We maintain switchboards in which current and voltage transformers feed meters and relays. Our testers need a test disconnect terminal block for rail mounting, one pole to a block, so that they can open and measure a circuit without pulling its wires.

1. Each end takes one copper wire, solid or stranded, 0.5 to 10 mm², stripped 12 mm. The open clamp passes gauge A5 of IEC 60947-1, about 4.3 × 4.0 mm. A clamped 6 mm² wire withstands a pull of 80 N.
2. The block carries 41 A continuously, with at most 1.5 W lost, and 720 A for one second.
3. It insulates for 630 V and a 6 kV impulse at pollution degree 3, against the rail and neighbouring blocks.
4. Testers open it only after shorting the transformer. They must see from the front whether it is open, and nothing may come off in their hands.
5. It takes a 4 mm test plug on each side of the break, at least 10 mm deep, whether open or closed.
6. Testers carry two flat drivers: 0.8 × 4 mm, set up to 1.6 Nm, and 0.6 × 3.5 mm, set up to 0.7 Nm. Whatever these turn must survive those settings.
7. It snaps onto a G32 rail to EN 60715 (32 mm wide, 1.5 mm thick, lips 15 and 9 mm high, mouth 16.5 mm) and comes off undamaged.
8. It measures at most 9 mm along the rail, 72 mm across it and 55 mm in height, and weighs at most 28 g.
9. A closed row is finger safe from the front.
10. Cabinets run from −40 to 100 °C. Connections must stay tight for years, and insulation must be self-extinguishing to V-0.
11. We need 500,000 a year. This is a mid-priced product: cost matters, but a loose connection costs us more than the block.

The designer's answer:

**What the numbers ask for**

The usual wire for 41 A is 6 mm², so no copper section should be smaller. The fault current is then at most 720 / 6 = 120 A/mm² for one second.

Torque sets the mechanical loads. With the usual friction factor of 0.2, an M3.5 clamp screw at 1.6 Nm pushes with 1.6 / (0.2 × 0.0035) = 2,290 N. An M3 screw at 0.7 Nm gives 1,170 N. Nylon creeps under such forces at 100 °C, so each force has to close through metal.

A 6 kV impulse asks for 5.5 mm of air, and 630 V at this pollution degree for about 8 mm along surfaces.

**One wall per pole**

All live parts lie in one plane: clamp, socket, link, socket, clamp. They need a room 7.1 mm deep. A housing closed on both sides, with 0.8 mm walls, would be 8.7 mm thick and fit the 9 mm limit. It would also need a second moulding and a joint, and take 40 mm more rail for every fifty poles. I leave one side open and let the next block's back wall close it. The block is 7.9 mm thick, and a separate end plate, pegged into two 2 mm holes, must close the last one; it isn't in the model yet.

**Gripping the wire without leaning on plastic**

The simplest clamp is a screw tapped into the copper bar, pressing the wire onto the housing floor. That puts 2,290 N on nylon and on about three turns of thread in 2 mm copper. Instead, a steel yoke surrounds bar and wire. The screw stands on the bar and draws the yoke up, so the force stays in metal.

The yoke is folded from 1.2 mm S355 strip. It is 6.9 mm wide outside and 4.5 mm inside; 1.4 mm strip would leave 4.1 mm, less than the gauge's width. Its floor is the weak section: 2,290 N × 4.5 / 8 over a modulus of 5.4 × 1.2² / 6 gives about 990 MPa. Soft strip would bend open, so the yoke is case hardened.

The yoke's roof is doubled, giving the M3.5 thread 2.4 mm of steel. The clamp opens 4.8 mm and closes until its floor meets the bar. A tail on the yoke rises in front of the space below, so that a wire can't slip in under a closed clamp.

The screw must also push the yoke open. Its 4.9 mm collar snaps in under two ribs 4.7 mm apart in the housing's shaft and backs against their ends.

**Opening the path with nothing loose**

A strap under two screws is cheap, but the tester ends up holding it. A hinged blade stays attached, but its contact force comes from sprung jaws, which relax with heat. I choose a sliding link: a plate above both bars and a nut below, squeezed by one M3 screw. One turn frees it, and the driver pushes it 8 mm along a slot in the long bar.

The bars' ends are 4.7 mm apart, and the plate overlaps each by 2.9 mm. It must move 7.6 mm to draw level with the long bar's end, so 8 mm clears the gap. The plate bends across the gap: half the screw force, 585 N, on a 1.1 mm arm over 1.3 mm³ gives about 500 MPa. That is too much for brass, so the plate is hardened 16MnCr5, 1.5 mm thick. The nut is brass C260, 3 mm thick, and carries most of the current through 3.6 × 3 = 10.8 mm² beside its hole.

An orange cap covers the screw's head and shows the link's position. The head has 0.75 mm to rise below a shoulder in the cap, and the cap 0.4 mm below a ledge in the housing. Alone, these nylon stops would take the screw's 1,170 N on the 2.5 mm² of cap that its chamfered head meets: about 470 MPa, far beyond nylon. So a steel stop ring, 4.4 mm across and 1.8 mm thick, is threaded and welded onto the 2.5 mm of screw beyond the nut. It meets the nut after 0.6 mm, before the head reaches the cap. That costs a part and a weld.

**Copper and test sockets**

The bars are 2 mm copper ETP, tinned. The tongue under the clamp keeps 6.8 mm² after its bevels and grooves, the narrowest way past the socket hole about 6.5 mm², and the two fork legs 3.4 × 2 = 6.8 mm². At 1.5 mm the legs would fall to 5.1 mm².

Each socket is a brass C360 turning with a 4 mm bore, 11.5 mm deep, screwed into its bar by an M3 stud. Each stays connected to its own side of the break.

**Holding the rail**

A rigid hook takes the high lip, and a latch the low one. The latch must give 1.1 mm. A single leaf 11.6 mm long would tilt it by about 8°. Six parallel leaves keep it level. Four are about 1 mm thick and 11.6 mm long, and strain to 3 × 1 × 1.1 / 11.6² = 2.5%; the other two, about 0.55 mm thick and 7.3 mm long, strain to about 3.4%. The notches stand 16.8 mm apart for the 16.5 mm mouth, which leaves 0.3 mm of preload.

**Processes for half a million a year**

The housing is injection moulded in PA6 V0 and drawn toward its open side, with 0.5° draft and 1 mm ribs. Slides form the shafts, wells and wire entries. Coring the base keeps the walls even and the mass down. The cap is moulded in the same material.

Bars and plate are blanked and coined; the yoke is blanked and folded, with inner bend radii of about 1 mm at its roof. Screws are cold headed and rolled from 23MnB4, then hardened to class 10.9. The nut is cold formed, trimmed and tapped. The stop ring is turned from S355 and tapped.

The one bought part is a conical spring washer under the link screw, 5.5 × 3.2 × 0.45 mm. Its 0.1 mm of travel takes up settling in the copper, but with 440 N at most; the loss at that force is to be tested too.

**Order of assembly**

Washer, plate, nut and stop ring go onto the link screw. The ring is set 0.15 mm short of the screw's end and laser welded there, and the cap goes over the head. Both bars slide in between plate and nut, and a yoke over each tongue. This group is pressed into the open side until the bars snap behind their lugs. The sockets are screwed in from above, and last the clamp screws are pressed in and driven home.

**Check against the brief**

1. Gauge: met on size, with 4.5 × 4.8 mm; the rounded corners are to be tried with the gauge. Thinnest wire: met, since the clamp closes to nothing. Strip: met, since 12 mm reaches from the end face to 2.7 mm past the screw's axis. Pull: at 1.0 Nm the clamp gives 1,430 N and, at a friction of 0.2 on two faces, holds about 570 N. The bar's stops in the housing are to be tested at 80 N.
2. Section: at least 6.5 mm² of copper. Loss is estimated at 1.31 W, most of it in contacts, and is to be tested, as is the fault current.
3. Clearance to the rail: met, at least 7.2 mm by height alone, against 5.5 mm. Sockets of neighbouring blocks are about 10 mm apart over the wall, against 5.5 mm of air and about 8 mm of surface: met on size. Creepage to the rail and the impulse are to be tested.
4. Visible state: met, since the 8.1 mm wide orange cap shifts by 8 mm. Captive parts: to be tested at the driver's full torque. Backed out, the link screw presses its stop ring against the nut with 1,170 N, which gives about 145 MPa on the 8.1 mm² where they touch and about 170 MPa of shear in the 1.45 mm of the ring's thread above the screw's chamfer. The nut's friction drags at the ring with 0.2 × 1,170 N × 1.85 mm = 0.43 Nm, or 345 N at the weld, which the chamfer brings in to a diameter of about 2.5 mm; a seam 7.9 mm long and 0.3 mm deep then sees about 145 MPa. The metals bear all three. The jammed nut also turns against the housing's back wall and the next block's, at points about 7 mm apart along the bars: 0.7 Nm / 7 mm = 100 N on each 0.8 mm nylon wall, whose bending must be worked out before release and then tested, also on the last block of a row. The clamp screws' ribs give way at an estimated 100 N, so 2,290 N never builds up there. With the yoke down, a clamp screw leaves its thread after rising 2 × 1.2 mm of roof and 0.2 mm of gaps, 2.6 mm in all. Its collar is then about 2 mm up the ribs, which grip it for 3 mm; that grip is to be tested. If a yoke jams, its screw may come out: not met.
5. Plugs: met for pins at least 15 mm long, since the 11.5 mm bore starts 4.6 mm below the top.
6. Torque: the clamp screw sees about 390 MPa in shear and the link screw about 260 MPa; with the force along each that makes about 770 and 520 MPa, both within the 940 MPa of class 10.9. The sockets' slots lie outside the 4 mm bore, where neither driver finds a proper hold; they are tightened to 0.5 Nm at assembly. The yoke at 1.6 Nm is to be tested, since it relies on the thin strip hardening through. Backing out at these settings: to be tested for the link screw and the clamp screws, but not met where a yoke jams, as under 4.
7. Rail: to be tested, on and off.
8. Size: met, 7.9 × 65 × 50 mm. Mass is estimated at 24.6 g, to be weighed.
9. Finger safety: the highest live metal is 4.6 mm below the top; to be tested with the finger.
10. Temperature, V-0 and long-term tightness: to be tested.
11. Volume: the processes suit it. Price: not costed yet; that is due before release.

Of three weak spots, the first lies outside the brief and the other two stay open. The open link leaves 4.7 mm of air, under the 5.5 mm for 6 kV, so I claim no impulse rating across it; 5.5 mm would raise the plate's stress to about 690 MPa. The latch leaves are strained hard for cold, dry nylon, so blocks should not be snapped on in deep frost. Either the leaves must become longer or thinner, or the buyer must say how cold a block may be when it is fitted; I have no answer yet. The ribs that hold the clamp screws are nylon and bear only an estimated 100 N, so a jammed yoke must not be forced open, or its screw may come out. That falls short of points 4 and 6, so the screw needs a steel stop, since nylon can't bear 2,290 N there.

design.py (build123d, millimetres) builds the pieces and their assembly, and ends with product, the parts list, where each made piece names the folder of its shop programs. Its other words: bodies: what moves as one, the first standing still; joins: how the copies of a body hold; joints: a tree, each at 0 in the pose drawn; after: joints that move first; holds_by: the pair that keeps a setting, or hand, or load; stops: copies that meet at the end of a range; couples: gears, screws, belts and cables; order: each copy with the way it comes from, and how far; show: about six seconds of the product at work; stands: false if it is held, hung or bolted down; mounted: what a wall, door or bench holds; part_of: the larger machine; limbs: a latch, tab or flap that bends as part of its piece; yearly: how many are made in a year; spec: the ratings, loads, sizes and flows of such a product; tools: tool points with their payload.

FILE: design.py
"""Test disconnect terminal block, 6 mm2, 630 V, 41 A, for G32 rail."""
from math import copysign, cos, radians, sin, tan

from build123d import *


# Housing. The live parts lie on y = 0, and the open side faces -y.
LENGTH, HEIGHT, PITCH = 65, 50, 7.9
BACK_WALL = 0.8
DRAFT, RIB = 0.5, 1
END, DEPTH = LENGTH / 2, PITCH - BACK_WALL
SIDE = DEPTH / 2
OPEN_SIDE, FLOOR = Plane.XZ.offset(SIDE), Plane.XZ.offset(-SIDE)
MID = -0.25  # middle of the link chamber and of the sockets
CLAMP_X, SOCKET_PITCH = 23.25, 27.5
SOCKET_XS = (MID - SOCKET_PITCH / 2, MID + SOCKET_PITCH / 2)
CHAMBER, WELL_OUT, WELL_W = 9.4, 18, 6.6  # the first two count from MID
BASE_Z, DECK_Z, CEILING_Z = 15.3, 22, 40.8
NUT_LEFT, NUT_RIGHT, POST_X, POCKET_X = -11, 10.35, 16, 27.5
SHAFT_D, TUBE_D, SHAFT_CHAMFER = 5.6, 7.5, 0.2
CATCH_D, CATCH_W, CATCH_LAND, CATCH_L = 4.7, 3, 3, 5  # two ribs, to +-0.05, that keep the clamp screw captive, also out of its thread
FUNNEL_IN, FUNNEL_OUT, FUNNEL_Z = (4.5, 4.8), (5.8, 6.6), 26.9  # gauge A5 of IEC 60947-1
PEG_AT, PEG_HOLE = (30.1, 34.8), 2  # for the pegs of an end plate
CORING_AT = (30.6, 31.9)  # hollows the end wall from behind
LUG_W, LUG_H, LUG_X = 0.7, 0.4, 2.65
BAR_PLAY = 0.12  # at the open side; the draft takes it up, so that the fingers hold both bars level
FINGER_TOP, FINGER_GAP, FINGER_Y = 33.1, 2.1, -2.9
LEDGE_Z, GUIDE_H, NUT_DROP = 40.4, 0.5, 0.3
LEDGE_H = 1.2  # reaches over the cap, and so keeps it in the housing
STOP_H = 3  # the pad that stops the closed link
MARKER_AT, MARKER_LEAN, MARKER_PITCH, MARKERS = (29.25, 47.3), 14, 3.05, 4
LEAF_X, LEAF_PITCH, LEAF_SLOTS, LEAF_ROOT = 2.3, 2.4, 4, 14.6
MARK_DEPTH, FOOT_SETBACK = 0.1, 0.15

# G32 rail to EN 60715: lips 1.5 thick, 6 apart in height, mouth 16.5
LIP_T, LIP_STEP, RAIL_MOUTH, PRELOAD = 1.5, 6, 16.5, 0.3
HOOK_X, HOOK_Z = -5.3, 12.5
LATCH_X, LATCH_Z, NOTCH_H = HOOK_X + RAIL_MOUTH + PRELOAD, HOOK_Z - LIP_STEP, LIP_T + 0.2

# Current bars
BAR_Z, BAR_T, BAR_TIP, GAP = 29.3, 2, 28.3, 4.7
BAR_TOP = BAR_Z + BAR_T
BAR_W, TONGUE_W, FORK_SLOT = 6.6, 4.2, 3.2
NOSE_T, NOSE_ANGLE = 0.5, 30
BEVEL_LOW, BEVEL_TOP, BEVEL_L = (1.1, 0.7), (0.5, 0.4), 9.5  # let the tongue into the yoke's round corners
GROOVES, GROOVE_PITCH, GROOVE_W, GROOVE_DEPTH = 4, 1.2, 0.7, 0.25

# Yoke and clamp screw
YOKE_Z, YOKE_L, YOKE_H = 24.7, 7.7, 10.6
YOKE_T = 1.2
YOKE_W = 6.9
FLOOR_R, LAYER_GAP = 1.2, 0.15
BEND_R = 0.8 * YOKE_T
LOWER_ROOF, WALL_FOOT = YOKE_H - YOKE_T - LAYER_GAP, FLOOR_R + YOKE_T
NECK_OUT, NECK_IN, WALL_R = 1.95, 3.45, 0.35
TAIL_DROP, TAIL_NECK, TAIL_BLADE, TAIL_W = 3.6, 1.1, 1.4, 6
SIGHT_D, SIGHT_Z, LOCK_W = 3, 5, 3.4
WINDOW_ANGLE = 60  # how far round its bend a window runs
WINDOWS = ((1, 3.7, LOWER_ROOF - YOKE_T - 0.1, YOKE_H), (-1, 3, 7.35, LOWER_ROOF))  # wall, width, sill, roof
CLAMP_D, CLAMP_PITCH, CLAMP_L = 3.5, 0.6, 8.6  # M3.5
CLAMP_HEAD, CLAMP_SLOT = (4.6, 3.6), (0.9, 1.3)  # for a blade 0.8 x 4
CLAMP_COLLAR = (4.9, 0.15, 0.45, 0.8)  # across (to +-0.05), top of its lead-in cone, of its land and of its coned back

# Test socket
SOCKET_D, SOCKET_H, SOCKET_SLOT, SOCKET_TURNS = 5.9, 14.1, (1, 1.4), (20, 68)
SEAT_CHAMFER, MOUTH_CHAMFER = 0.3, 0.4
BORE_D, BORE_DEPTH = 4, 11.5  # for a 4 mm test plug
M3, M3_PITCH, M3_CORE = 3, 0.5, 2.5
STUD_L, STUD_CHAMFER, DOG_D, DOG_L = 3.7, 0.3, 1.8, 1.1
RELIEF_D, RELIEF_L = 2.35, 0.4  # short, so that the stud holds over 1.6 of the bar; tightened to 0.5 Nm

# Sliding link
LINK_X, LINK_L, STROKE = 3.8, 10.5, 8
PLATE_T, PLATE_R, NUT_T, NUT_CHAMFER = 1.5, 1, 3, 1.2
PLATE_TOP = BAR_TOP + PLATE_T
LEAD_L, LEAD_H = 0.8, 0.6  # the plate's end rides onto the short bar
NUT_D, NUT_FACES = 11.4, (9.2, 9.7)  # before it is trimmed; its lower and upper face, whose chamfers lead it under the bar
KEY_X, KEY_L, KEY_W, KEY_H, KEY_R = -3.4, 1.8, 3, 0.5, 0.3  # keeps the link square in the fork, whose end stops the open link
NUT_SINK = 3.4
WASHER_D, WASHER_BORE, WASHER_T = 5.5, 3.2, 0.45  # conical, preset to 0.55 high when free, and pressed flat by the screw
WASHER_TOP = PLATE_TOP + WASHER_T
LINK_SCREW_L = 9.5
RING_D, RING_T, RING_GAP = 4.4, 1.8, 0.6  # the stop ring, welded to the screw's end; it rises so far, and then meets the nut
LINK_HEAD, LINK_SLOT = (4.6, 3), (0.7, 1.1)  # for a blade 0.6 x 3.5
CAP_H, CAP_TOP, CAP_BODY = 6.75, (8.1, 2.8), 6.1
CAP_W, CAP_BORE, CAP_MOUTH, CAP_CHAMFER = 6.6, 4.8, 3.8, 0.5
CAP_LIFT = 0.75  # the head's room under the mouth's shoulder, more than the stop ring lets it rise


def mirrored(corners, about=0):
    """The same corners on the other side of x = about, in the reverse order."""
    return [(2 * about - x, *rest) for x, *rest in reversed(corners)]


def across(corners):
    """The same corners on the other side of y = 0, in the reverse order."""
    return [(x, -y, *rest) for x, y, *rest in reversed(corners)]


def profile(corners):
    """A face from its corners: (x, y), or (x, y, radius) where one is round."""
    with BuildSketch() as sketch:
        with BuildLine():
            FilletPolyline([c[:2] for c in corners], radius=[c[2] if len(c) > 2 else 0 for c in corners], close=True)
        make_face()
    return sketch.sketch


def discs(places, over=0):
    """A disc for each (x, y, diameter)."""
    with BuildSketch() as sketch:
        for x, y, d in places:
            with Locations((x, y)):
                Circle((d + over) / 2)
    return sketch.sketch


def rhombus(wide, high):
    """Set on a corner, it cuts a bevel of these sizes."""
    return profile([(-wide, 0), (0, -high), (wide, 0), (0, high)])


def drafted(sketch, depth, plane=OPEN_SIDE):
    """The sketch, laid on the plane and extruded so that it narrows by the mould's draft."""
    prisms = [Solid.extrude(plane * face, plane.z_dir * depth) for face in sketch.faces()]
    return [p.draft([f for f in p.faces() if abs(f.normal_at().dot(plane.z_dir)) < 0.5], plane, copysign(DRAFT, depth)) for p in prisms]


# The housing's outline: a shoulder, the rigid hook, the latch on its leaves, and the heel.
# The latch takes the rail's low lip and shifts 1.1 on its six leaves while the curved hook rides over the high lip.
SHOULDER = [(END - 0.5, BASE_Z), (END, 15.9, 0.5), (END, 36.8, 0.3), (31.7, 37.5), (28.8, 49.1), (29.25, 49.5, 0.2), (28.9, HEIGHT, 0.3)]
HOOK = [(-29.3, 12.7, 0.6), (-8.6, 12.7), (-8.2, HOOK_Z), (HOOK_X, HOOK_Z, 0.2), (HOOK_X, HOOK_Z - NOTCH_H, 0.2),
        (-6.1, 10.7, 0.2), (-6.1, 5.2, 7.5), (-1.95, 1.8, 0.55), (-0.5, LEAF_ROOT, 0.4)]
LATCH = [(0.4, LEAF_ROOT, 0.4), (0.8, 9, 45), (0.4, 3.2, 8), (0.4, 0, 1.3), (12.95, 0, 1.2), (12.95, 4.55, 0.5),
         (LATCH_X, LATCH_Z - NOTCH_H, 0.2), (LATCH_X, LATCH_Z, 0.2), (13.4, 6.9, 0.2), (13.2, 11, 20), (13.25, LEAF_ROOT, 0.8)]
HEEL = [(15.15, LEAF_ROOT, 0.4), (15.15, 7, 0.8)]
LEAF_SLOT = [(0.5, 3, 0.45), (0.8, 8.7, 65), (0.5, LEAF_ROOT, 0.45)]
SHORT_SLOT = [(10.95, 7.3, 0.8), (12.8, 7.3, 0.8), (12.7, 11, 20), (12.65, LEAF_ROOT, 0.8), (10.65, LEAF_ROOT, 0.8), (10.65, 11, 12)]
MARKER_NOTCH = [(1, 0.8), (-0.9, 0.8), (-1.3, 1.15, 0.15), (-1.7, 1.15, 0.15), (-2, 0.5), (-2.55, 0.5, 0.15)]

# Its cells, cored from the open side
YOKE_CELL = [(POST_X + RIB, BAR_Z), (POST_X + RIB, DECK_Z + RIB), (18.8, DECK_Z + RIB), (26.1, 18.5), (POCKET_X, 18.5),
             (POCKET_X, 30.3), (28.6, 30.3), (28.6, 32.4), (POCKET_X, 32.4), (POCKET_X, 39.4), (27, 39.4), (27, 40.2),
             (26.2, CEILING_Z), (20.3, CEILING_Z), (19.9, 40.3), (19.4, 40.3), (19.4, CEILING_Z)]
YOKE_GUIDE = [(16.5, 22.5), (18.7, 22.5), (18.7, 41.2), (17.5, 41.2), (17.5, 28.8), (16.5, 28.8)]
CHAMBER_WALL = [(MID + CHAMBER, BAR_TOP), (MID + CHAMBER, 42.9), (8.25, 44.3, 0.5), (8.25, 45.6, 0.2),
                (MID + CHAMBER, 45.6), (MID + CHAMBER, 47.1), (8.6, 47.1, 0.2), (9.75, HEIGHT + 1)]
BRACE_CELL = [(POST_X + RIB, 15.6, 0.5), (POCKET_X, 15.6, 0.7), (POCKET_X, 17.6, 0.6), (25.9, 17.6), (18.5, DECK_Z, 0.5), (POST_X + RIB, DECK_Z, 0.6)]
END_CELL = [(POCKET_X + RIB, 15.9, 0.5), (END - RIB, 16.7), (END - RIB, 19.7), (29.2, 21.8, 0.4), (POCKET_X + RIB, 21.8, 0.3)]
NUT_CELL = [(NUT_LEFT, DECK_Z + RIB), (NUT_RIGHT, DECK_Z + RIB), (NUT_RIGHT, BAR_TOP), (NUT_LEFT, BAR_TOP)]
DECK_CELL = [(-POST_X, 16, 0.5), (POST_X, 16, 0.5), (POST_X, 28.4), (15.5, 28.4), (15.5, BAR_TOP), (NUT_RIGHT + RIB, BAR_TOP),
             (NUT_RIGHT + RIB, DECK_Z), (NUT_LEFT - RIB, DECK_Z), (NUT_LEFT - RIB, BAR_TOP), (-POST_X, BAR_TOP)]
SLIT_LOW, SLIT_HIGH, SLIT_R = 13.5, 14.55, 0.45
FOOT_CELLS = [
    [(-29, SLIT_LOW, SLIT_R), (-14, SLIT_LOW, SLIT_R), (-14, SLIT_HIGH, SLIT_R), (-21.5, SLIT_HIGH, 0.3), (-21.5, 16), (-23.1, 16),
     (-23.1, SLIT_HIGH, 0.3), (-29, SLIT_HIGH, SLIT_R)],
    [(-12.9, SLIT_LOW, SLIT_R), (HOOK_X, SLIT_LOW, SLIT_R), (HOOK_X, SLIT_HIGH, SLIT_R), (-12.9, SLIT_HIGH, SLIT_R)],
    [(-4.1, 11.5, 0.4), (-1.8, 11.5, 0.4), (-1.5, SLIT_HIGH, 0.5), (-4.1, SLIT_HIGH, 0.5)],
    [(-5.15, 10, 0.3), (-5.15, 6.4, 6), (-3.3, 4.1, 0.4), (-2.6, 4.1, 0.4), (-1.95, 10.5, 0.4), (-4.2, 10.5, 0.4)],
    [(2.4, 0.85), (10.95, 0.85), (10.95, 1.95, 0.9), (12.15, 1.95), (12.15, 3.9, 0.5), (10.8, 3.9, 0.4), (10.8, 2.2, 0.9), (2, 2.2), (2.4, 1.7, 0.6)],
    [(16.1, 8.8, 0.4), (26.2, 13.6, 0.4), (26.2, SLIT_HIGH, 0.4), (16.1, SLIT_HIGH, 0.4)],
]

# Its ejector pads (x, z, diameter): those that swell a rib, and those on flats, foot, back wall and ledge
WALL_PADS = [(18.05, 48.6, 1.5), (17.75, 36.3, 1.2), (9.15, 36.3, 1.1)]
RIB_PADS = [*WALL_PADS, *mirrored(WALL_PADS, MID), (31.25, 16.5, 1.5), (-31.25, 16.5, 1.5), (15.9, 28.4, 1), (-16.7, 22.4, 1.2), (18.7, 22.3, 1.2)]
END_PADS = [(27.75, 48.8, 1), (28.65, 45.6, 0.9), (29.4, 42.65, 0.9), (30.15, 39.7, 0.9), (29.45, 31.6, 1), (28.7, 22.6, 1.3)]
CATCH_PADS = [(9, 44.8, 1), (9.4, 47.7, 0.8)]
FLAT_PADS = [*END_PADS, *mirrored(END_PADS), *CATCH_PADS, *mirrored(CATCH_PADS, MID), (-16.5, 28.3, 1.1), (10.85, 28.3, 1.1)]
FOOT_PADS = [(-29.75, 14.3, 1.1), (-13.45, 13.4, 1), (-1.5, 11, 1), (-2.55, 3.25, 1.1), (1.45, 1.2, 1.3), (11.9, 1.05, 1.3), (10.9, 6.8, 1),
             (15.95, 8.3, 1.1), (27.3, 14.2, 1.3), *[(LEAF_X + i * LEAF_PITCH, z, 1.2) for i in (0.5, 2.5) for z in (3, LEAF_ROOT)]]
FLOOR_PADS = [(MID - 4.9, 20.4, 1.9), (MID + 4.9, 20.4, 1.9), (-10, 28.3, 1.4)]
LEDGE_PADS = [(x, LEDGE_Z + 0.8, 1.3) for x in (-4.5, 4.5)]


def housing_blank():
    """The housing's outside, with the leaves of its foot, before any cell is cored."""
    with BuildSketch() as outline:
        add(profile(SHOULDER + mirrored(SHOULDER) + HOOK + LATCH + HEEL))
        with Locations([(LEAF_X + i * LEAF_PITCH, 0) for i in range(LEAF_SLOTS)]):
            add(profile(LEAF_SLOT + mirrored(LEAF_SLOT)), mode=Mode.SUBTRACT)
    with BuildPart() as blank:
        add(drafted(outline.sketch, -PITCH))
        with BuildSketch(FLOOR.offset(-BACK_WALL)):
            with Locations(CORING_AT, *mirrored([CORING_AT])):
                Circle(PEG_HOLE / 2)
        extrude(amount=3 * PEG_HOLE, taper=DRAFT, mode=Mode.SUBTRACT)
    return blank.part


def well(x):
    """The room for a test socket, open at the top and flared at its mouth."""
    slope = tan(radians(DRAFT))
    with BuildPart() as room:
        for drop, flare in ((0, 0.8), (0.7, 0), (HEIGHT - BAR_TOP, 0)):
            with BuildSketch(Plane.XY.offset(HEIGHT - drop)):
                with Locations((x, SIDE + 0.05 - drop * slope)):
                    Rectangle(WELL_W + flare - 2 * drop * slope, PITCH, align=(Align.CENTER, Align.MAX))
        loft(ruled=True)
    return room.part


def shaft(x):
    """The room for a clamp screw's head. Its collar snaps in under two ribs; backed out too far, it rises between them and is gripped there."""
    mouth, low, slope = SHAFT_D / 2 + 0.05, CEILING_Z - 0.5, tan(radians(DRAFT))
    with BuildPart() as ribs:
        with BuildSketch(Plane.XZ):
            Polygon((CATCH_D / 2 - (CEILING_Z - low) * slope, low), (mouth, low), (mouth, CEILING_Z + CATCH_L),
                    (CATCH_D / 2 + CATCH_LAND * slope, CEILING_Z + CATCH_LAND), align=None)
        revolve()
        with BuildSketch(Plane.XY.offset(low)):
            Rectangle(CATCH_W, PITCH)
        extrude(amount=HEIGHT - low, taper=DRAFT, mode=Mode.INTERSECT)
    with BuildPart() as room:
        with BuildSketch(Plane.XZ):
            Polygon((0, low), (mouth - (HEIGHT - low) * slope, low), (mouth, HEIGHT - SHAFT_CHAMFER),
                    (mouth + SHAFT_CHAMFER, HEIGHT), (0, HEIGHT), align=None)
        revolve()
        add(ribs.part, mode=Mode.SUBTRACT)
    return Pos(x, 0, 0) * room.part


def funnel(side):
    """The wire entry in the end face on that side."""
    with BuildPart() as room:
        for x, size, radius in ((POCKET_X - 0.2, FUNNEL_IN, 1), (END, FUNNEL_OUT, 1.8)):
            with BuildSketch(Plane.YZ.offset(side * x)):
                with Locations((0, FUNNEL_Z)):
                    RectangleRounded(*size, radius)
        loft()
    return room.part


def make_housing():
    # Cells for yokes, bars and link, and those that core the base
    with BuildSketch() as cells:
        for side in (1, -1):
            wall = WELL_OUT + side * MID
            for corners in (YOKE_CELL + [(wall, CEILING_Z), (wall, BAR_Z)], BRACE_CELL, END_CELL):
                add(profile(corners if side > 0 else mirrored(corners)))
        for corners in (CHAMBER_WALL + mirrored(CHAMBER_WALL, MID), NUT_CELL, DECK_CELL, *FOOT_CELLS):
            add(profile(corners))
        with Locations((0, BAR_Z - 0.05)):
            Rectangle(2 * CLAMP_X, BAR_T + BAR_PLAY, align=(Align.CENTER, Align.MIN))
        add(discs(RIB_PADS), mode=Mode.SUBTRACT)

    # Notches for marker tags
    lean = radians(MARKER_LEAN)
    with BuildSketch() as notches:
        with Locations([Location((MARKER_AT[0] + i * MARKER_PITCH * sin(lean), MARKER_AT[1] - i * MARKER_PITCH * cos(lean)), MARKER_LEAN)
                        for i in range(MARKERS)]):
            add(profile(MARKER_NOTCH + across(MARKER_NOTCH)))
        mirror(about=Plane.YZ)

    # Cells beside the screw shafts, which leave a tube round each
    with BuildSketch() as beside:
        for side in (1, -1):
            x0, x1, z0, z1 = MID + side * WELL_OUT, side * (CLAMP_X - 1), CEILING_Z + BACK_WALL, HEIGHT - RIB
            add(profile([(x0, z0), (x1, z0), (x1, z1), (x0, z1)]))
        add(discs(RIB_PADS), mode=Mode.SUBTRACT)
    web = [(TUBE_D / 2 - 0.01, -0.3), (TUBE_D / 2 + 0.1, PITCH)]
    with BuildPart() as shaft_cells:
        add(drafted(beside.sketch, -DEPTH))
        with BuildSketch(Plane.XY.offset(CEILING_Z)):
            with Locations((CLAMP_X, 0), (-CLAMP_X, 0)):
                Circle(TUBE_D / 2)
                Polygon(*web, *mirrored(web), align=None)
        extrude(amount=HEIGHT - CEILING_Z, mode=Mode.SUBTRACT)

    # Slots that turn the foot of each well wall into a springy finger, and low ribs under the sockets
    with BuildSketch() as slots:
        with Locations([(x + side * (WELL_W + RIB) / 2, FINGER_TOP + FINGER_GAP / 2) for x in SOCKET_XS for side in (1, -1)]):
            Rectangle(2 * RIB, FINGER_GAP)
    with BuildSketch() as braces:
        with Locations([(x, DECK_Z + RIB / 2 + 0.05) for x in SOCKET_XS]):
            Rectangle(5.4, RIB)

    # The pad on the back wall that the nut meets when the link is closed
    with BuildSketch() as stop:
        with Locations((LINK_X + LINK_L / 2 + 0.05, BAR_Z - 0.4)):
            Rectangle(2 * RIB, NUT_T, align=(Align.MIN, Align.MAX))

    with BuildPart() as housing:
        add(housing_blank())
        add(drafted(cells.sketch, -DEPTH) + drafted(notches.sketch, -DEPTH) + drafted(profile(SHORT_SLOT), -PITCH), mode=Mode.SUBTRACT)
        add(shaft_cells.part, mode=Mode.SUBTRACT)
        for side, x in zip((-1, 1), SOCKET_XS):
            add([well(x), shaft(side * CLAMP_X), funnel(side)], mode=Mode.SUBTRACT)
        add(drafted(slots.sketch, GUIDE_H - DEPTH), mode=Mode.SUBTRACT)
        add(drafted(braces.sketch, DEPTH - 1.5, FLOOR) + drafted(stop.sketch, STOP_H, FLOOR))

        # The fingers' lead-in
        with BuildSketch(Plane.YZ):
            Polygon((-SIDE, BAR_TOP), (FINGER_Y + 0.6, BAR_TOP), (FINGER_Y, BAR_TOP + 0.5), (FINGER_Y, FINGER_TOP - 0.4),
                    (FINGER_Y + 0.6, FINGER_TOP + 0.1), (-SIDE, FINGER_TOP + 0.1), align=None)
        extrude(amount=WELL_OUT + 1, both=True, mode=Mode.SUBTRACT)

        # Lugs on the ribs: each bar snaps over the front ones and seats on the rear ones
        seat = TONGUE_W / 2 + 0.1
        with BuildSketch([Plane.YZ.offset(x + side * LUG_X) for x in SOCKET_XS for side in (1, -1)]):
            with Locations((0, BAR_Z)):
                Polygon((-SIDE, -0.3), (-seat, -0.3), (-seat, LUG_H), (-seat - LUG_H, LUG_H), (-SIDE, 0), align=None)
                Polygon((seat, -0.3), (SIDE, -0.3), (SIDE, RIB), (seat, RIB), align=None)
        extrude(amount=LUG_W / 2, both=True)

        # Guides on the back wall: under the link nut, beside each yoke, and over the cap
        with BuildSketch(FLOOR):
            with Locations((MID, BAR_Z - NUT_T - NUT_DROP - RIB / 2)):
                Rectangle(NUT_RIGHT - NUT_LEFT + RIB, RIB)
        extrude(amount=SIDE - RING_D / 2 - 0.35)
        with BuildSketch(FLOOR):
            add(profile(YOKE_GUIDE))
            mirror(about=Plane.YZ)
        extrude(amount=GUIDE_H)
        with BuildSketch(Plane.YZ.offset(MID)):
            with Locations((SIDE, LEDGE_Z)):
                Polygon((0, 0), (0, 5), (-LEDGE_H, 1.6), (-LEDGE_H, 0), align=None)
        extrude(amount=CHAMBER + 0.3, both=True)

        # Reliefs in the end walls, and holes for an end plate's pegs
        with BuildSketch(OPEN_SIDE):
            with Locations((POCKET_X, 35.7), (-POCKET_X, 35.7)):
                Rectangle(1.1, 7.2)
        extrude(amount=-RIB, mode=Mode.SUBTRACT)
        for radius, depth, taper in ((PEG_HOLE / 2, 3 * PEG_HOLE, DRAFT), (PEG_HOLE / 2 + 0.15, 0.3, 45)):
            with BuildSketch(OPEN_SIDE):
                with Locations(PEG_AT, *mirrored([PEG_AT])):
                    Circle(radius)
            extrude(amount=-depth, taper=taper, mode=Mode.SUBTRACT)

        # The foot is a little thinner than the body, so that its leaves don't rub the next block
        with BuildSketch(OPEN_SIDE):
            Rectangle(LENGTH, 2 * BASE_Z)
        extrude(amount=-FOOT_SETBACK, mode=Mode.SUBTRACT)

        # Ejector marks
        for plane, marks in ((OPEN_SIDE, discs(RIB_PADS, 0.1) + discs(FLAT_PADS)), (OPEN_SIDE.offset(-FOOT_SETBACK), discs(FOOT_PADS)),
                             (FLOOR, discs(FLOOR_PADS)), (FLOOR.offset(LEDGE_H), discs(LEDGE_PADS))):
            with BuildSketch(plane):
                add(marks)
            extrude(amount=-MARK_DEPTH, mode=Mode.SUBTRACT)
    return housing.part


def bar_sizes(long):
    """From a bar's socket hole: x of its tip, of its clamp screw and of its inner end."""
    socket, link = (-SOCKET_XS[0], LINK_X) if long else (SOCKET_XS[1], -LINK_X)
    return socket - BAR_TIP, socket - CLAMP_X, socket + link - GAP / 2


def bar_outline(long):
    """Tongue, boss round the socket, neck for the lugs, and the land for the link, which is forked on the long bar."""
    tip, _, end = bar_sizes(long)
    w, tongue, slot = BAR_W / 2, TONGUE_W / 2, FORK_SLOT / 2
    boss = [(1.8, w, 0.8), (LUG_X - LUG_W / 2 - 0.05, tongue, 0.3)]
    half = [(tip, tongue, 0.5), *mirrored(boss), *boss, (3.2, tongue, 0.3), (3.7, w, 0.5), (end, w, 0.5)]
    if long:
        half += [(end, slot, 0.5), (LINK_X - STROKE + KEY_X - KEY_L / 2 - SOCKET_XS[0], slot, KEY_R)]
    return half + across(half)


def bar_blank(long):
    """A bar as coined, before its socket hole is tapped."""
    tip, screw, _ = bar_sizes(long)
    with BuildPart() as bar:
        with BuildSketch():
            add(profile(bar_outline(long)))
        extrude(amount=BAR_T)

        # The nose leads the wire in, and the teeth between the grooves bite into it
        with BuildSketch(Plane.XZ):
            Polygon((tip, 0), (tip + (BAR_T - NOSE_T) / tan(radians(NOSE_ANGLE)), 0), (tip, BAR_T - NOSE_T), align=None)
            with Locations([(screw + NECK_IN - (i + 0.6) * GROOVE_PITCH, 0) for i in range(GROOVES)]):
                Polygon((-GROOVE_W / 2, 0), (GROOVE_W / 2, 0), (0, GROOVE_DEPTH), align=None)
        extrude(amount=BAR_W, both=True, mode=Mode.SUBTRACT)
        with BuildSketch(Plane.YZ.offset(tip)):
            for z, (wide, high) in ((0, BEVEL_LOW), (BAR_T, BEVEL_TOP)):
                with Locations((TONGUE_W / 2, z), (-TONGUE_W / 2, z)):
                    add(rhombus(wide, high))
        extrude(amount=BEVEL_L, mode=Mode.SUBTRACT)
    return bar.part


def make_bar(long):
    with BuildPart() as bar:
        add(bar_blank(long))
        Hole(M3 / 2)
    return bar.part


def make_long_bar():
    return make_bar(True)


def make_short_bar():
    return make_bar(False)


def make_yoke():
    """A cage folded from strip. Its two roof layers share the thread, and a window keeps the lower one's tongue in line."""
    t, w, half, outer, low = YOKE_T, YOKE_W / 2, YOKE_L / 2, BEND_R + YOKE_T, LOWER_ROOF
    with BuildPart() as yoke:
        with BuildSketch(Plane.YZ):
            add(profile([(-w, YOKE_H), (w, YOKE_H, outer), (w, 0, WALL_FOOT), (-w, 0, WALL_FOOT), (-w, low, outer), (w - outer, low),
                         (w - outer, low - t), (t - w, low - t, BEND_R), (t - w, t, FLOOR_R), (w - t, t, FLOOR_R),
                         (w - t, YOKE_H - t, BEND_R), (-w, YOKE_H - t)]))
        extrude(amount=half, both=True)

        # The floor is shorter than the walls
        with BuildSketch(Plane.XZ):
            for x0, x1 in ((-NECK_OUT, -half), (NECK_IN, half)):
                with Locations(((x0 + x1) / 2, WALL_FOOT / 2)):
                    Rectangle(abs(x1 - x0), WALL_FOOT)
        extrude(amount=w, both=True, mode=Mode.SUBTRACT)
        feet = yoke.edges().filter_by(Axis.Y).filter_by_position(Axis.Z, WALL_FOOT - 0.1, WALL_FOOT + 0.1).group_by(Axis.X)
        fillet(feet[0] + feet[-1], WALL_R)

        # Windows through both roof bends, the sight hole, and the tongue
        for side, width, sill, top in WINDOWS:
            edge = [(w - outer + rise / tan(radians(WINDOW_ANGLE)), top - outer + rise) for rise in (outer + LAYER_GAP / 2, BEND_R / 2)]
            window = [(edge[1][0], sill), (w + 1, sill), (w + 1, edge[0][1]), *edge]
            with BuildSketch(Plane.YZ):
                add(profile(window if side > 0 else mirrored(window)))
            extrude(amount=width / 2, both=True, mode=Mode.SUBTRACT)
        with BuildSketch(Plane.XZ):
            with Locations((0, SIGHT_Z)):
                Circle(SIGHT_D / 2)
        extrude(amount=w, mode=Mode.SUBTRACT)
        with Locations((0, w, low)):
            Box(LOCK_W, outer, t, align=(Align.CENTER, Align.MAX, Align.MAX))

        # The tail, whose blade rises before the wire entry as the clamp closes
        root = w - WALL_FOOT
        with BuildSketch(Plane.XZ):
            with Locations((-NECK_OUT, 0)):
                add(profile([(t, t), (-outer, t, outer), (-outer, -TAIL_NECK), (-BEND_R, -TAIL_NECK), (-BEND_R, 0, BEND_R), (t, 0)]))
        extrude(amount=root, both=True)
        blade = [(root, -TAIL_NECK), (TAIL_W / 2, TAIL_BLADE - TAIL_DROP), (TAIL_W / 2, -TAIL_DROP)]
        with BuildSketch(Plane.YZ.offset(-NECK_OUT - outer)):
            add(profile(blade + mirrored(blade)))
        extrude(amount=t)
        with Locations((0, 0, YOKE_H)):
            Hole(CLAMP_D / 2, depth=3 * t)
    return yoke.part


def screw_section(d, pitch, length, head, collar=None, rolled=True):
    """Half section of a cheese-head screw whose head ends at z = 0. The thread stops short of the head."""
    neck, r, top = (d - 0.65 * pitch) / 2, head[0] / 2, head[1]
    shank = [(d / 2, pitch - length), (d / 2, -1.5 * pitch), (neck, -1.5 * pitch)] if rolled else [(neck, pitch - length)]
    rim = [(collar[0] / 2, collar[1]), (collar[0] / 2, collar[2]), (r, collar[3])] if collar else []
    return [(0, -length), (neck - 0.15, -length), *shank, (neck, -0.2), (neck + 0.2, 0), (r, 0), *rim, (r, top - 0.2), (r - 0.2, top), (0, top)]


def make_screw(section, slot):
    with BuildPart() as screw:
        with BuildSketch(Plane.XZ):
            Polygon(*section, align=None)
        revolve()
        with Locations((0, 0, section[-1][1])):
            Box(SHAFT_D, slot[0], 2 * slot[1], mode=Mode.SUBTRACT)
    return screw.part


CLAMP_SCREW = (CLAMP_D, CLAMP_PITCH, CLAMP_L, CLAMP_HEAD, CLAMP_COLLAR)
LINK_SCREW = (M3, M3_PITCH, LINK_SCREW_L, LINK_HEAD)


def make_clamp_screw():
    return make_screw(screw_section(*CLAMP_SCREW), CLAMP_SLOT)


def make_link_screw():
    return make_screw(screw_section(*LINK_SCREW), LINK_SLOT)


def make_socket():
    """Its shoulder is on z = 0."""
    r, bore, tip, floor = SOCKET_D / 2, BORE_D / 2, -STUD_L - DOG_L, SOCKET_H - BORE_DEPTH
    with BuildPart() as socket:
        with BuildSketch(Plane.XZ):
            Polygon((0, tip), (DOG_D / 2, tip), (DOG_D / 2, -STUD_L), (M3 / 2 - STUD_CHAMFER, -STUD_L), (M3 / 2, STUD_CHAMFER - STUD_L),
                    (M3 / 2, -RELIEF_L), (RELIEF_D / 2, -RELIEF_L), (RELIEF_D / 2, 0), (r - SEAT_CHAMFER, 0), (r, SEAT_CHAMFER),
                    (r, SOCKET_H), (bore + MOUTH_CHAMFER, SOCKET_H), (bore, SOCKET_H - MOUTH_CHAMFER),
                    (bore, floor), (0, floor - bore / tan(radians(59))), align=None)
        revolve()
        with Locations((0, 0, SOCKET_H)):
            Box(SOCKET_SLOT[0], 2 * SOCKET_D, 2 * SOCKET_SLOT[1], mode=Mode.SUBTRACT)
    return socket.part


def plate_blank():
    """The link plate as coined, before it is pierced."""
    with BuildPart() as plate:
        with BuildSketch():
            RectangleRounded(LINK_L, BAR_W, PLATE_R)
        extrude(amount=PLATE_T)
        with BuildSketch(Plane.XZ):
            with Locations((LINK_L / 2, 0), (-LINK_L / 2, 0)):
                add(rhombus(LEAD_L, LEAD_H))
        extrude(amount=BAR_W, both=True, mode=Mode.SUBTRACT)

        # The key is pushed a third of the way through from above
        for z, mode in ((0, Mode.ADD), (PLATE_T, Mode.SUBTRACT)):
            with BuildSketch(Plane.XY.offset(z)):
                with Locations((KEY_X, 0)):
                    RectangleRounded(KEY_L, KEY_W, KEY_R)
            extrude(amount=-KEY_H, mode=mode)
    return plate.part


def make_link_plate():
    with BuildPart() as plate:
        add(plate_blank())
        Hole(FORK_SLOT / 2)
    return plate.part


def nut_outline():
    corner = [(LINK_L / 2 - NUT_CHAMFER, -BAR_W / 2, 1), (LINK_L / 2, NUT_CHAMFER - BAR_W / 2, 1)]
    end = corner + across(corner)
    return end + mirrored(end)


def nut_section(bore):
    """Half section of the link nut as it is headed, from the foot of its bore round to the top."""
    r, (low, top), sink = NUT_D / 2, [d / 2 for d in NUT_FACES], NUT_SINK / 2
    return [(bore / 2, 0), (low, 0), (r, r - low), (r, NUT_T - r + top), (top, NUT_T), (sink, NUT_T), (bore / 2, NUT_T - sink + bore / 2)]


def make_link_nut():
    with BuildPart() as nut:
        with BuildSketch(Plane.XZ):
            Polygon(*nut_section(M3), align=None)
        revolve()
        with BuildSketch():
            add(profile(nut_outline()))
        extrude(amount=NUT_T, mode=Mode.INTERSECT)
    return nut.part


def make_stop_ring():
    """It keeps the link screw in its nut."""
    with BuildPart() as ring:
        with BuildSketch():
            Circle(RING_D / 2)
            Circle(M3 / 2, mode=Mode.SUBTRACT)
        extrude(amount=RING_T)
    return ring.part


def make_spring_washer():
    with BuildPart() as washer:
        with BuildSketch():
            Circle(WASHER_D / 2)
            Circle(WASHER_BORE / 2, mode=Mode.SUBTRACT)
        extrude(amount=WASHER_T)
    return washer.part


def make_cap():
    """It stands on the washer and covers the screw's head; only the driver's blade passes its mouth."""
    waist, shoulder, bore, mouth = CAP_H - CAP_TOP[1], LINK_HEAD[1] + CAP_LIFT, CAP_BORE / 2, CAP_MOUTH / 2
    with BuildPart() as cap:
        for top, bottom, length, width in ((CAP_H, waist, CAP_TOP[0], CAP_W), (waist, 0, CAP_BODY, CAP_W - 0.05)):
            with BuildSketch(Plane.XY.offset(top)):
                RectangleRounded(length, width, 0.3)
            extrude(amount=bottom - top, taper=DRAFT)
        with BuildSketch(Plane.XZ):
            Polygon((0, 0), (bore + 0.04, 0), (bore, shoulder), (mouth, shoulder), (mouth + 0.03, CAP_H - CAP_CHAMFER),
                    (mouth + CAP_CHAMFER, CAP_H), (0, CAP_H), align=None)
        revolve(mode=Mode.SUBTRACT)
    return cap.part


if __name__ == "__main__":
    yoke, clamp_screw, socket = make_yoke(), make_clamp_screw(), make_socket()
    assembly = Compound(children=[
        Location((0, 0, 0)) * make_housing(),  # Housing-1
        Location((SOCKET_XS[0], 0, BAR_Z)) * make_long_bar(),  # Long bar-1
        Location((SOCKET_XS[1], 0, BAR_Z), (0, 0, 180)) * make_short_bar(),  # Short bar-1
        Location((-CLAMP_X, 0, YOKE_Z)) * yoke,  # Yoke-1
        Location((CLAMP_X, 0, YOKE_Z), (0, 0, 180)) * yoke,  # Yoke-2
        *[Location((x, 0, BAR_TOP + CLAMP_L)) * clamp_screw for x in (-CLAMP_X, CLAMP_X)],  # Clamp screw
        *[Location((x, 0, BAR_TOP), (0, 0, turn)) * socket for x, turn in zip(SOCKET_XS, SOCKET_TURNS)],  # Test socket
        Location((LINK_X, 0, BAR_TOP)) * make_link_plate(),  # Link plate-1
        Location((LINK_X, 0, BAR_Z - NUT_T)) * make_link_nut(),  # Link nut-1
        Location((LINK_X, 0, PLATE_TOP)) * make_spring_washer(),  # Spring washer-1
        Location((LINK_X, 0, WASHER_TOP)) * make_link_screw(),  # Link screw-1
        Location((LINK_X, 0, BAR_Z - NUT_T - RING_GAP - RING_T)) * make_stop_ring(),  # Stop ring-1
        Location((LINK_X, 0, WASHER_TOP)) * make_cap(),  # Cap-1
    ])

OPENING = YOKE_Z + LOWER_ROOF - YOKE_T - BAR_TOP - 0.06  # until the bend under the yoke's roof meets the bar
CLOSING = BAR_Z - YOKE_Z - YOKE_T  # until the yoke's floor meets the bar
LOOSENING = 360 * RING_GAP / M3_PITCH  # until the link screw's stop ring meets the nut
UP, OUT = [0, 0, 1], [0, -1, 0]
CLAMPS = (("left", 1, -CLAMP_X, "Long bar-1"), ("right", 2, CLAMP_X, "Short bar-1"))


def thread(male, d, pitch, z0, z1):
    return [{"male": male, "d": d, "pitch": pitch, "from": [0, 0, z0], "to": [0, 0, z1]}]


product = {
    "name": "Test disconnect terminal block 6 mm2 for G32 rail",
    "yearly": 500000,
    "pieces": {
        "Housing": {"folder": "housing", "material": "PA6 V0", "finish": "#b9ab94 plastic"},
        "Long bar": {"folder": "long_bar", "material": "copper ETP", "finish": "tin", "threads": thread(False, M3, M3_PITCH, 0, BAR_T)},
        "Short bar": {"folder": "short_bar", "material": "copper ETP", "finish": "tin", "threads": thread(False, M3, M3_PITCH, 0, BAR_T)},
        "Yoke": {"folder": "yoke", "material": "structural steel S355", "finish": "zinc steel",
                 "threads": thread(False, CLAMP_D, CLAMP_PITCH, LOWER_ROOF - YOKE_T, YOKE_H)},
        "Clamp screw": {"folder": "clamp_screw", "material": "bolt steel 23MnB4", "finish": "zinc steel",
                        "threads": thread(True, CLAMP_D, CLAMP_PITCH, -CLAMP_L, -1.5 * CLAMP_PITCH)},
        "Test socket": {"folder": "socket", "material": "brass C360", "finish": "nickel", "threads": thread(True, M3, M3_PITCH, -STUD_L, -RELIEF_L)},
        # The steel plate spans the gap under the screw's 1200 N, and the brass nut carries most of the current
        "Link plate": {"folder": "link_plate", "material": "case-hardening steel 16MnCr5", "finish": "zinc steel"},
        "Link nut": {"folder": "link_nut", "material": "brass C260", "finish": "tin", "threads": thread(False, M3, M3_PITCH, 0, NUT_T)},
        "Spring washer": {"bought": "conical spring washer M3, 5.5 x 3.2 x 0.45, preset to 0.55 high, 440 N when flat", "material": "spring steel",
                          "finish": "zinc steel", "grams": 0.06},
        "Link screw": {"folder": "link_screw", "material": "bolt steel 23MnB4", "finish": "zinc steel",
                       "threads": thread(True, M3, M3_PITCH, -LINK_SCREW_L, -1.5 * M3_PITCH)},
        "Stop ring": {"folder": "stop_ring", "material": "structural steel S355", "finish": "zinc steel", "threads": thread(False, M3, M3_PITCH, 0, RING_T)},
        "Cap": {"folder": "cap", "material": "PA6 V0", "finish": "#f0862c plastic"},
    },
    "bodies": {
        "frame": ["Housing-1"],
        **{f"{side} screw": [f"Clamp screw-{n}"] for side, n, *_ in CLAMPS},
        **{f"{side} yoke": [f"Yoke-{n}"] for side, n, *_ in CLAMPS},
        "link": ["Link plate-1", "Link nut-1", "Spring washer-1", "Cap-1"],
        "link screw": ["Link screw-1", "Stop ring-1"],
    },
    "joins": [[copy, "Housing-1", "snap"] for copy in ("Long bar-1", "Short bar-1", "Clamp screw-1", "Clamp screw-2")],
    "joints": [
        # A clamp screw also has 0.2 of end play: it stands on the bar to clamp, and backs against its ribs to open
        *[{"name": f"{side} screw", "type": "hinge", "on": "frame", "moves": f"{side} screw", "at": [x, 0, BAR_TOP], "axis": UP,
           "range": [-360 * CLOSING / CLAMP_PITCH, 360 * OPENING / CLAMP_PITCH]} for side, _, x, _ in CLAMPS],
        *[{"name": f"{side} yoke", "type": "slide", "on": "frame", "moves": f"{side} yoke", "at": [x, 0, YOKE_Z], "axis": UP,
           "range": [-OPENING, CLOSING]} for side, _, x, _ in CLAMPS],
        {"name": "link", "type": "slide", "on": "frame", "moves": "link", "at": [LINK_X, 0, BAR_TOP], "axis": [-1, 0, 0],
         "range": [0, STROKE], "after": {"link screw": 360}, "holds_by": ["Link nut-1", "Long bar-1"]},
        # As the link screw is loosened, the washer and the nut's drop first take up some of its rise; at the end its stop ring meets the nut
        {"name": "link screw", "type": "screw", "on": "link", "moves": "link screw", "at": [LINK_X, 0, PLATE_TOP], "axis": UP,
         "pitch": M3_PITCH, "range": [0, LOOSENING]},
    ],
    "couples": [{"follows": f"{side} yoke", "drive": f"{side} screw", "ratio": -CLAMP_PITCH / 360, "between": [f"Yoke-{n}", f"Clamp screw-{n}"]}
                for side, n, *_ in CLAMPS],
    "limbs": [{"name": "rail latch", "of": "Housing-1", "box": [[0, -PITCH, -1], [14.2, PITCH, LEAF_ROOT - 0.5]],
               "at": [6.8, 0, LEAF_ROOT], "axis": [0, 1, 0], "range": [0, 7]}],
    "stops": [
        *[{"joint": f"{side} yoke", "at": at, "between": [f"Yoke-{n}", bar]} for side, n, _, bar in CLAMPS for at in (-OPENING, CLOSING)],
        {"joint": "link", "at": 0, "between": ["Link nut-1", "Housing-1"]},
        {"joint": "link", "at": STROKE, "between": ["Link plate-1", "Long bar-1"]},
        {"joint": "link screw", "at": LOOSENING, "between": ["Stop ring-1", "Link nut-1"]},
    ],
    "order": [
        {"group": "link", "steps": [{"put": ["Link screw-1"]}, *[{"put": [copy], "from": [0, 0, -1], "travel": 12}
                                                                 for copy in ("Spring washer-1", "Link plate-1", "Link nut-1", "Stop ring-1")],
                                    {"put": ["Cap-1"], "from": UP, "travel": 5}]},
        {"group": "live parts", "steps": [{"put": ["@link"]}, *[{"put": [copy], "from": [copysign(1, x), 0, 0], "travel": 10}
                                                                for _, n, x, bar in CLAMPS for copy in (bar, f"Yoke-{n}")]]},
        {"put": ["Housing-1"]},
        {"put": ["@live parts"], "from": OUT, "travel": 8},  # the fingers bend up while the bars ride over their lugs
        {"put": ["Test socket-1", "Test socket-2"], "from": UP, "travel": 25},
        {"put": ["Clamp screw-1", "Clamp screw-2"], "from": UP, "travel": 20},
    ],
    "show": [
        {"move": {"left screw": 720, "right screw": 720}, "seconds": 0.8},
        {"move": {"left screw": -1080, "right screw": -1080}, "seconds": 1.4},
        {"move": {"link screw": 360}, "seconds": 0.5},
        {"move": {"link": STROKE}, "seconds": 1},
        {"move": {"link screw": 0}, "seconds": 0.5},
        {"move": {"link screw": 360}, "seconds": 0.5},
        {"move": {"link": 0}, "seconds": 1},
        {"move": {"link screw": 0}, "seconds": 0.5},
    ],
    "stands": False,
    "mounted": ["Housing-1"],
    "part_of": "terminal strip on a G32 rail",
    "spec": {
        "volts": 630, "amps": 41, "hz": 50, "ka": 0.72, "bil_kv": 6, "watts_lost": 1.31, "grams": 24.6, "size": [LENGTH, PITCH, HEIGHT],
        "mates": [["Housing-1", "G32 rail foot"], ["Test socket-1", "4 mm test socket"], ["Test socket-2", "4 mm test socket"]],
        "swap": {"pull": UP, "grip": "Housing-1", "release": "latch", "live": False, "tools": True},
        "work": [{"drive": f"{side} screw", "by": "hand", "out": f"{side} yoke", "travel": OPENING + CLOSING, "newtons": 1500} for side, *_ in CLAMPS],
        "loads": [{"joint": "left screw", "newton_metres": 1.6}, {"joint": "link screw", "newton_metres": 0.7},
                  {"on": "Long bar-1", "newtons": 80, "way": [-1, 0, 0], "at": [-CLAMP_X, 0, BAR_Z]}],
    },
}
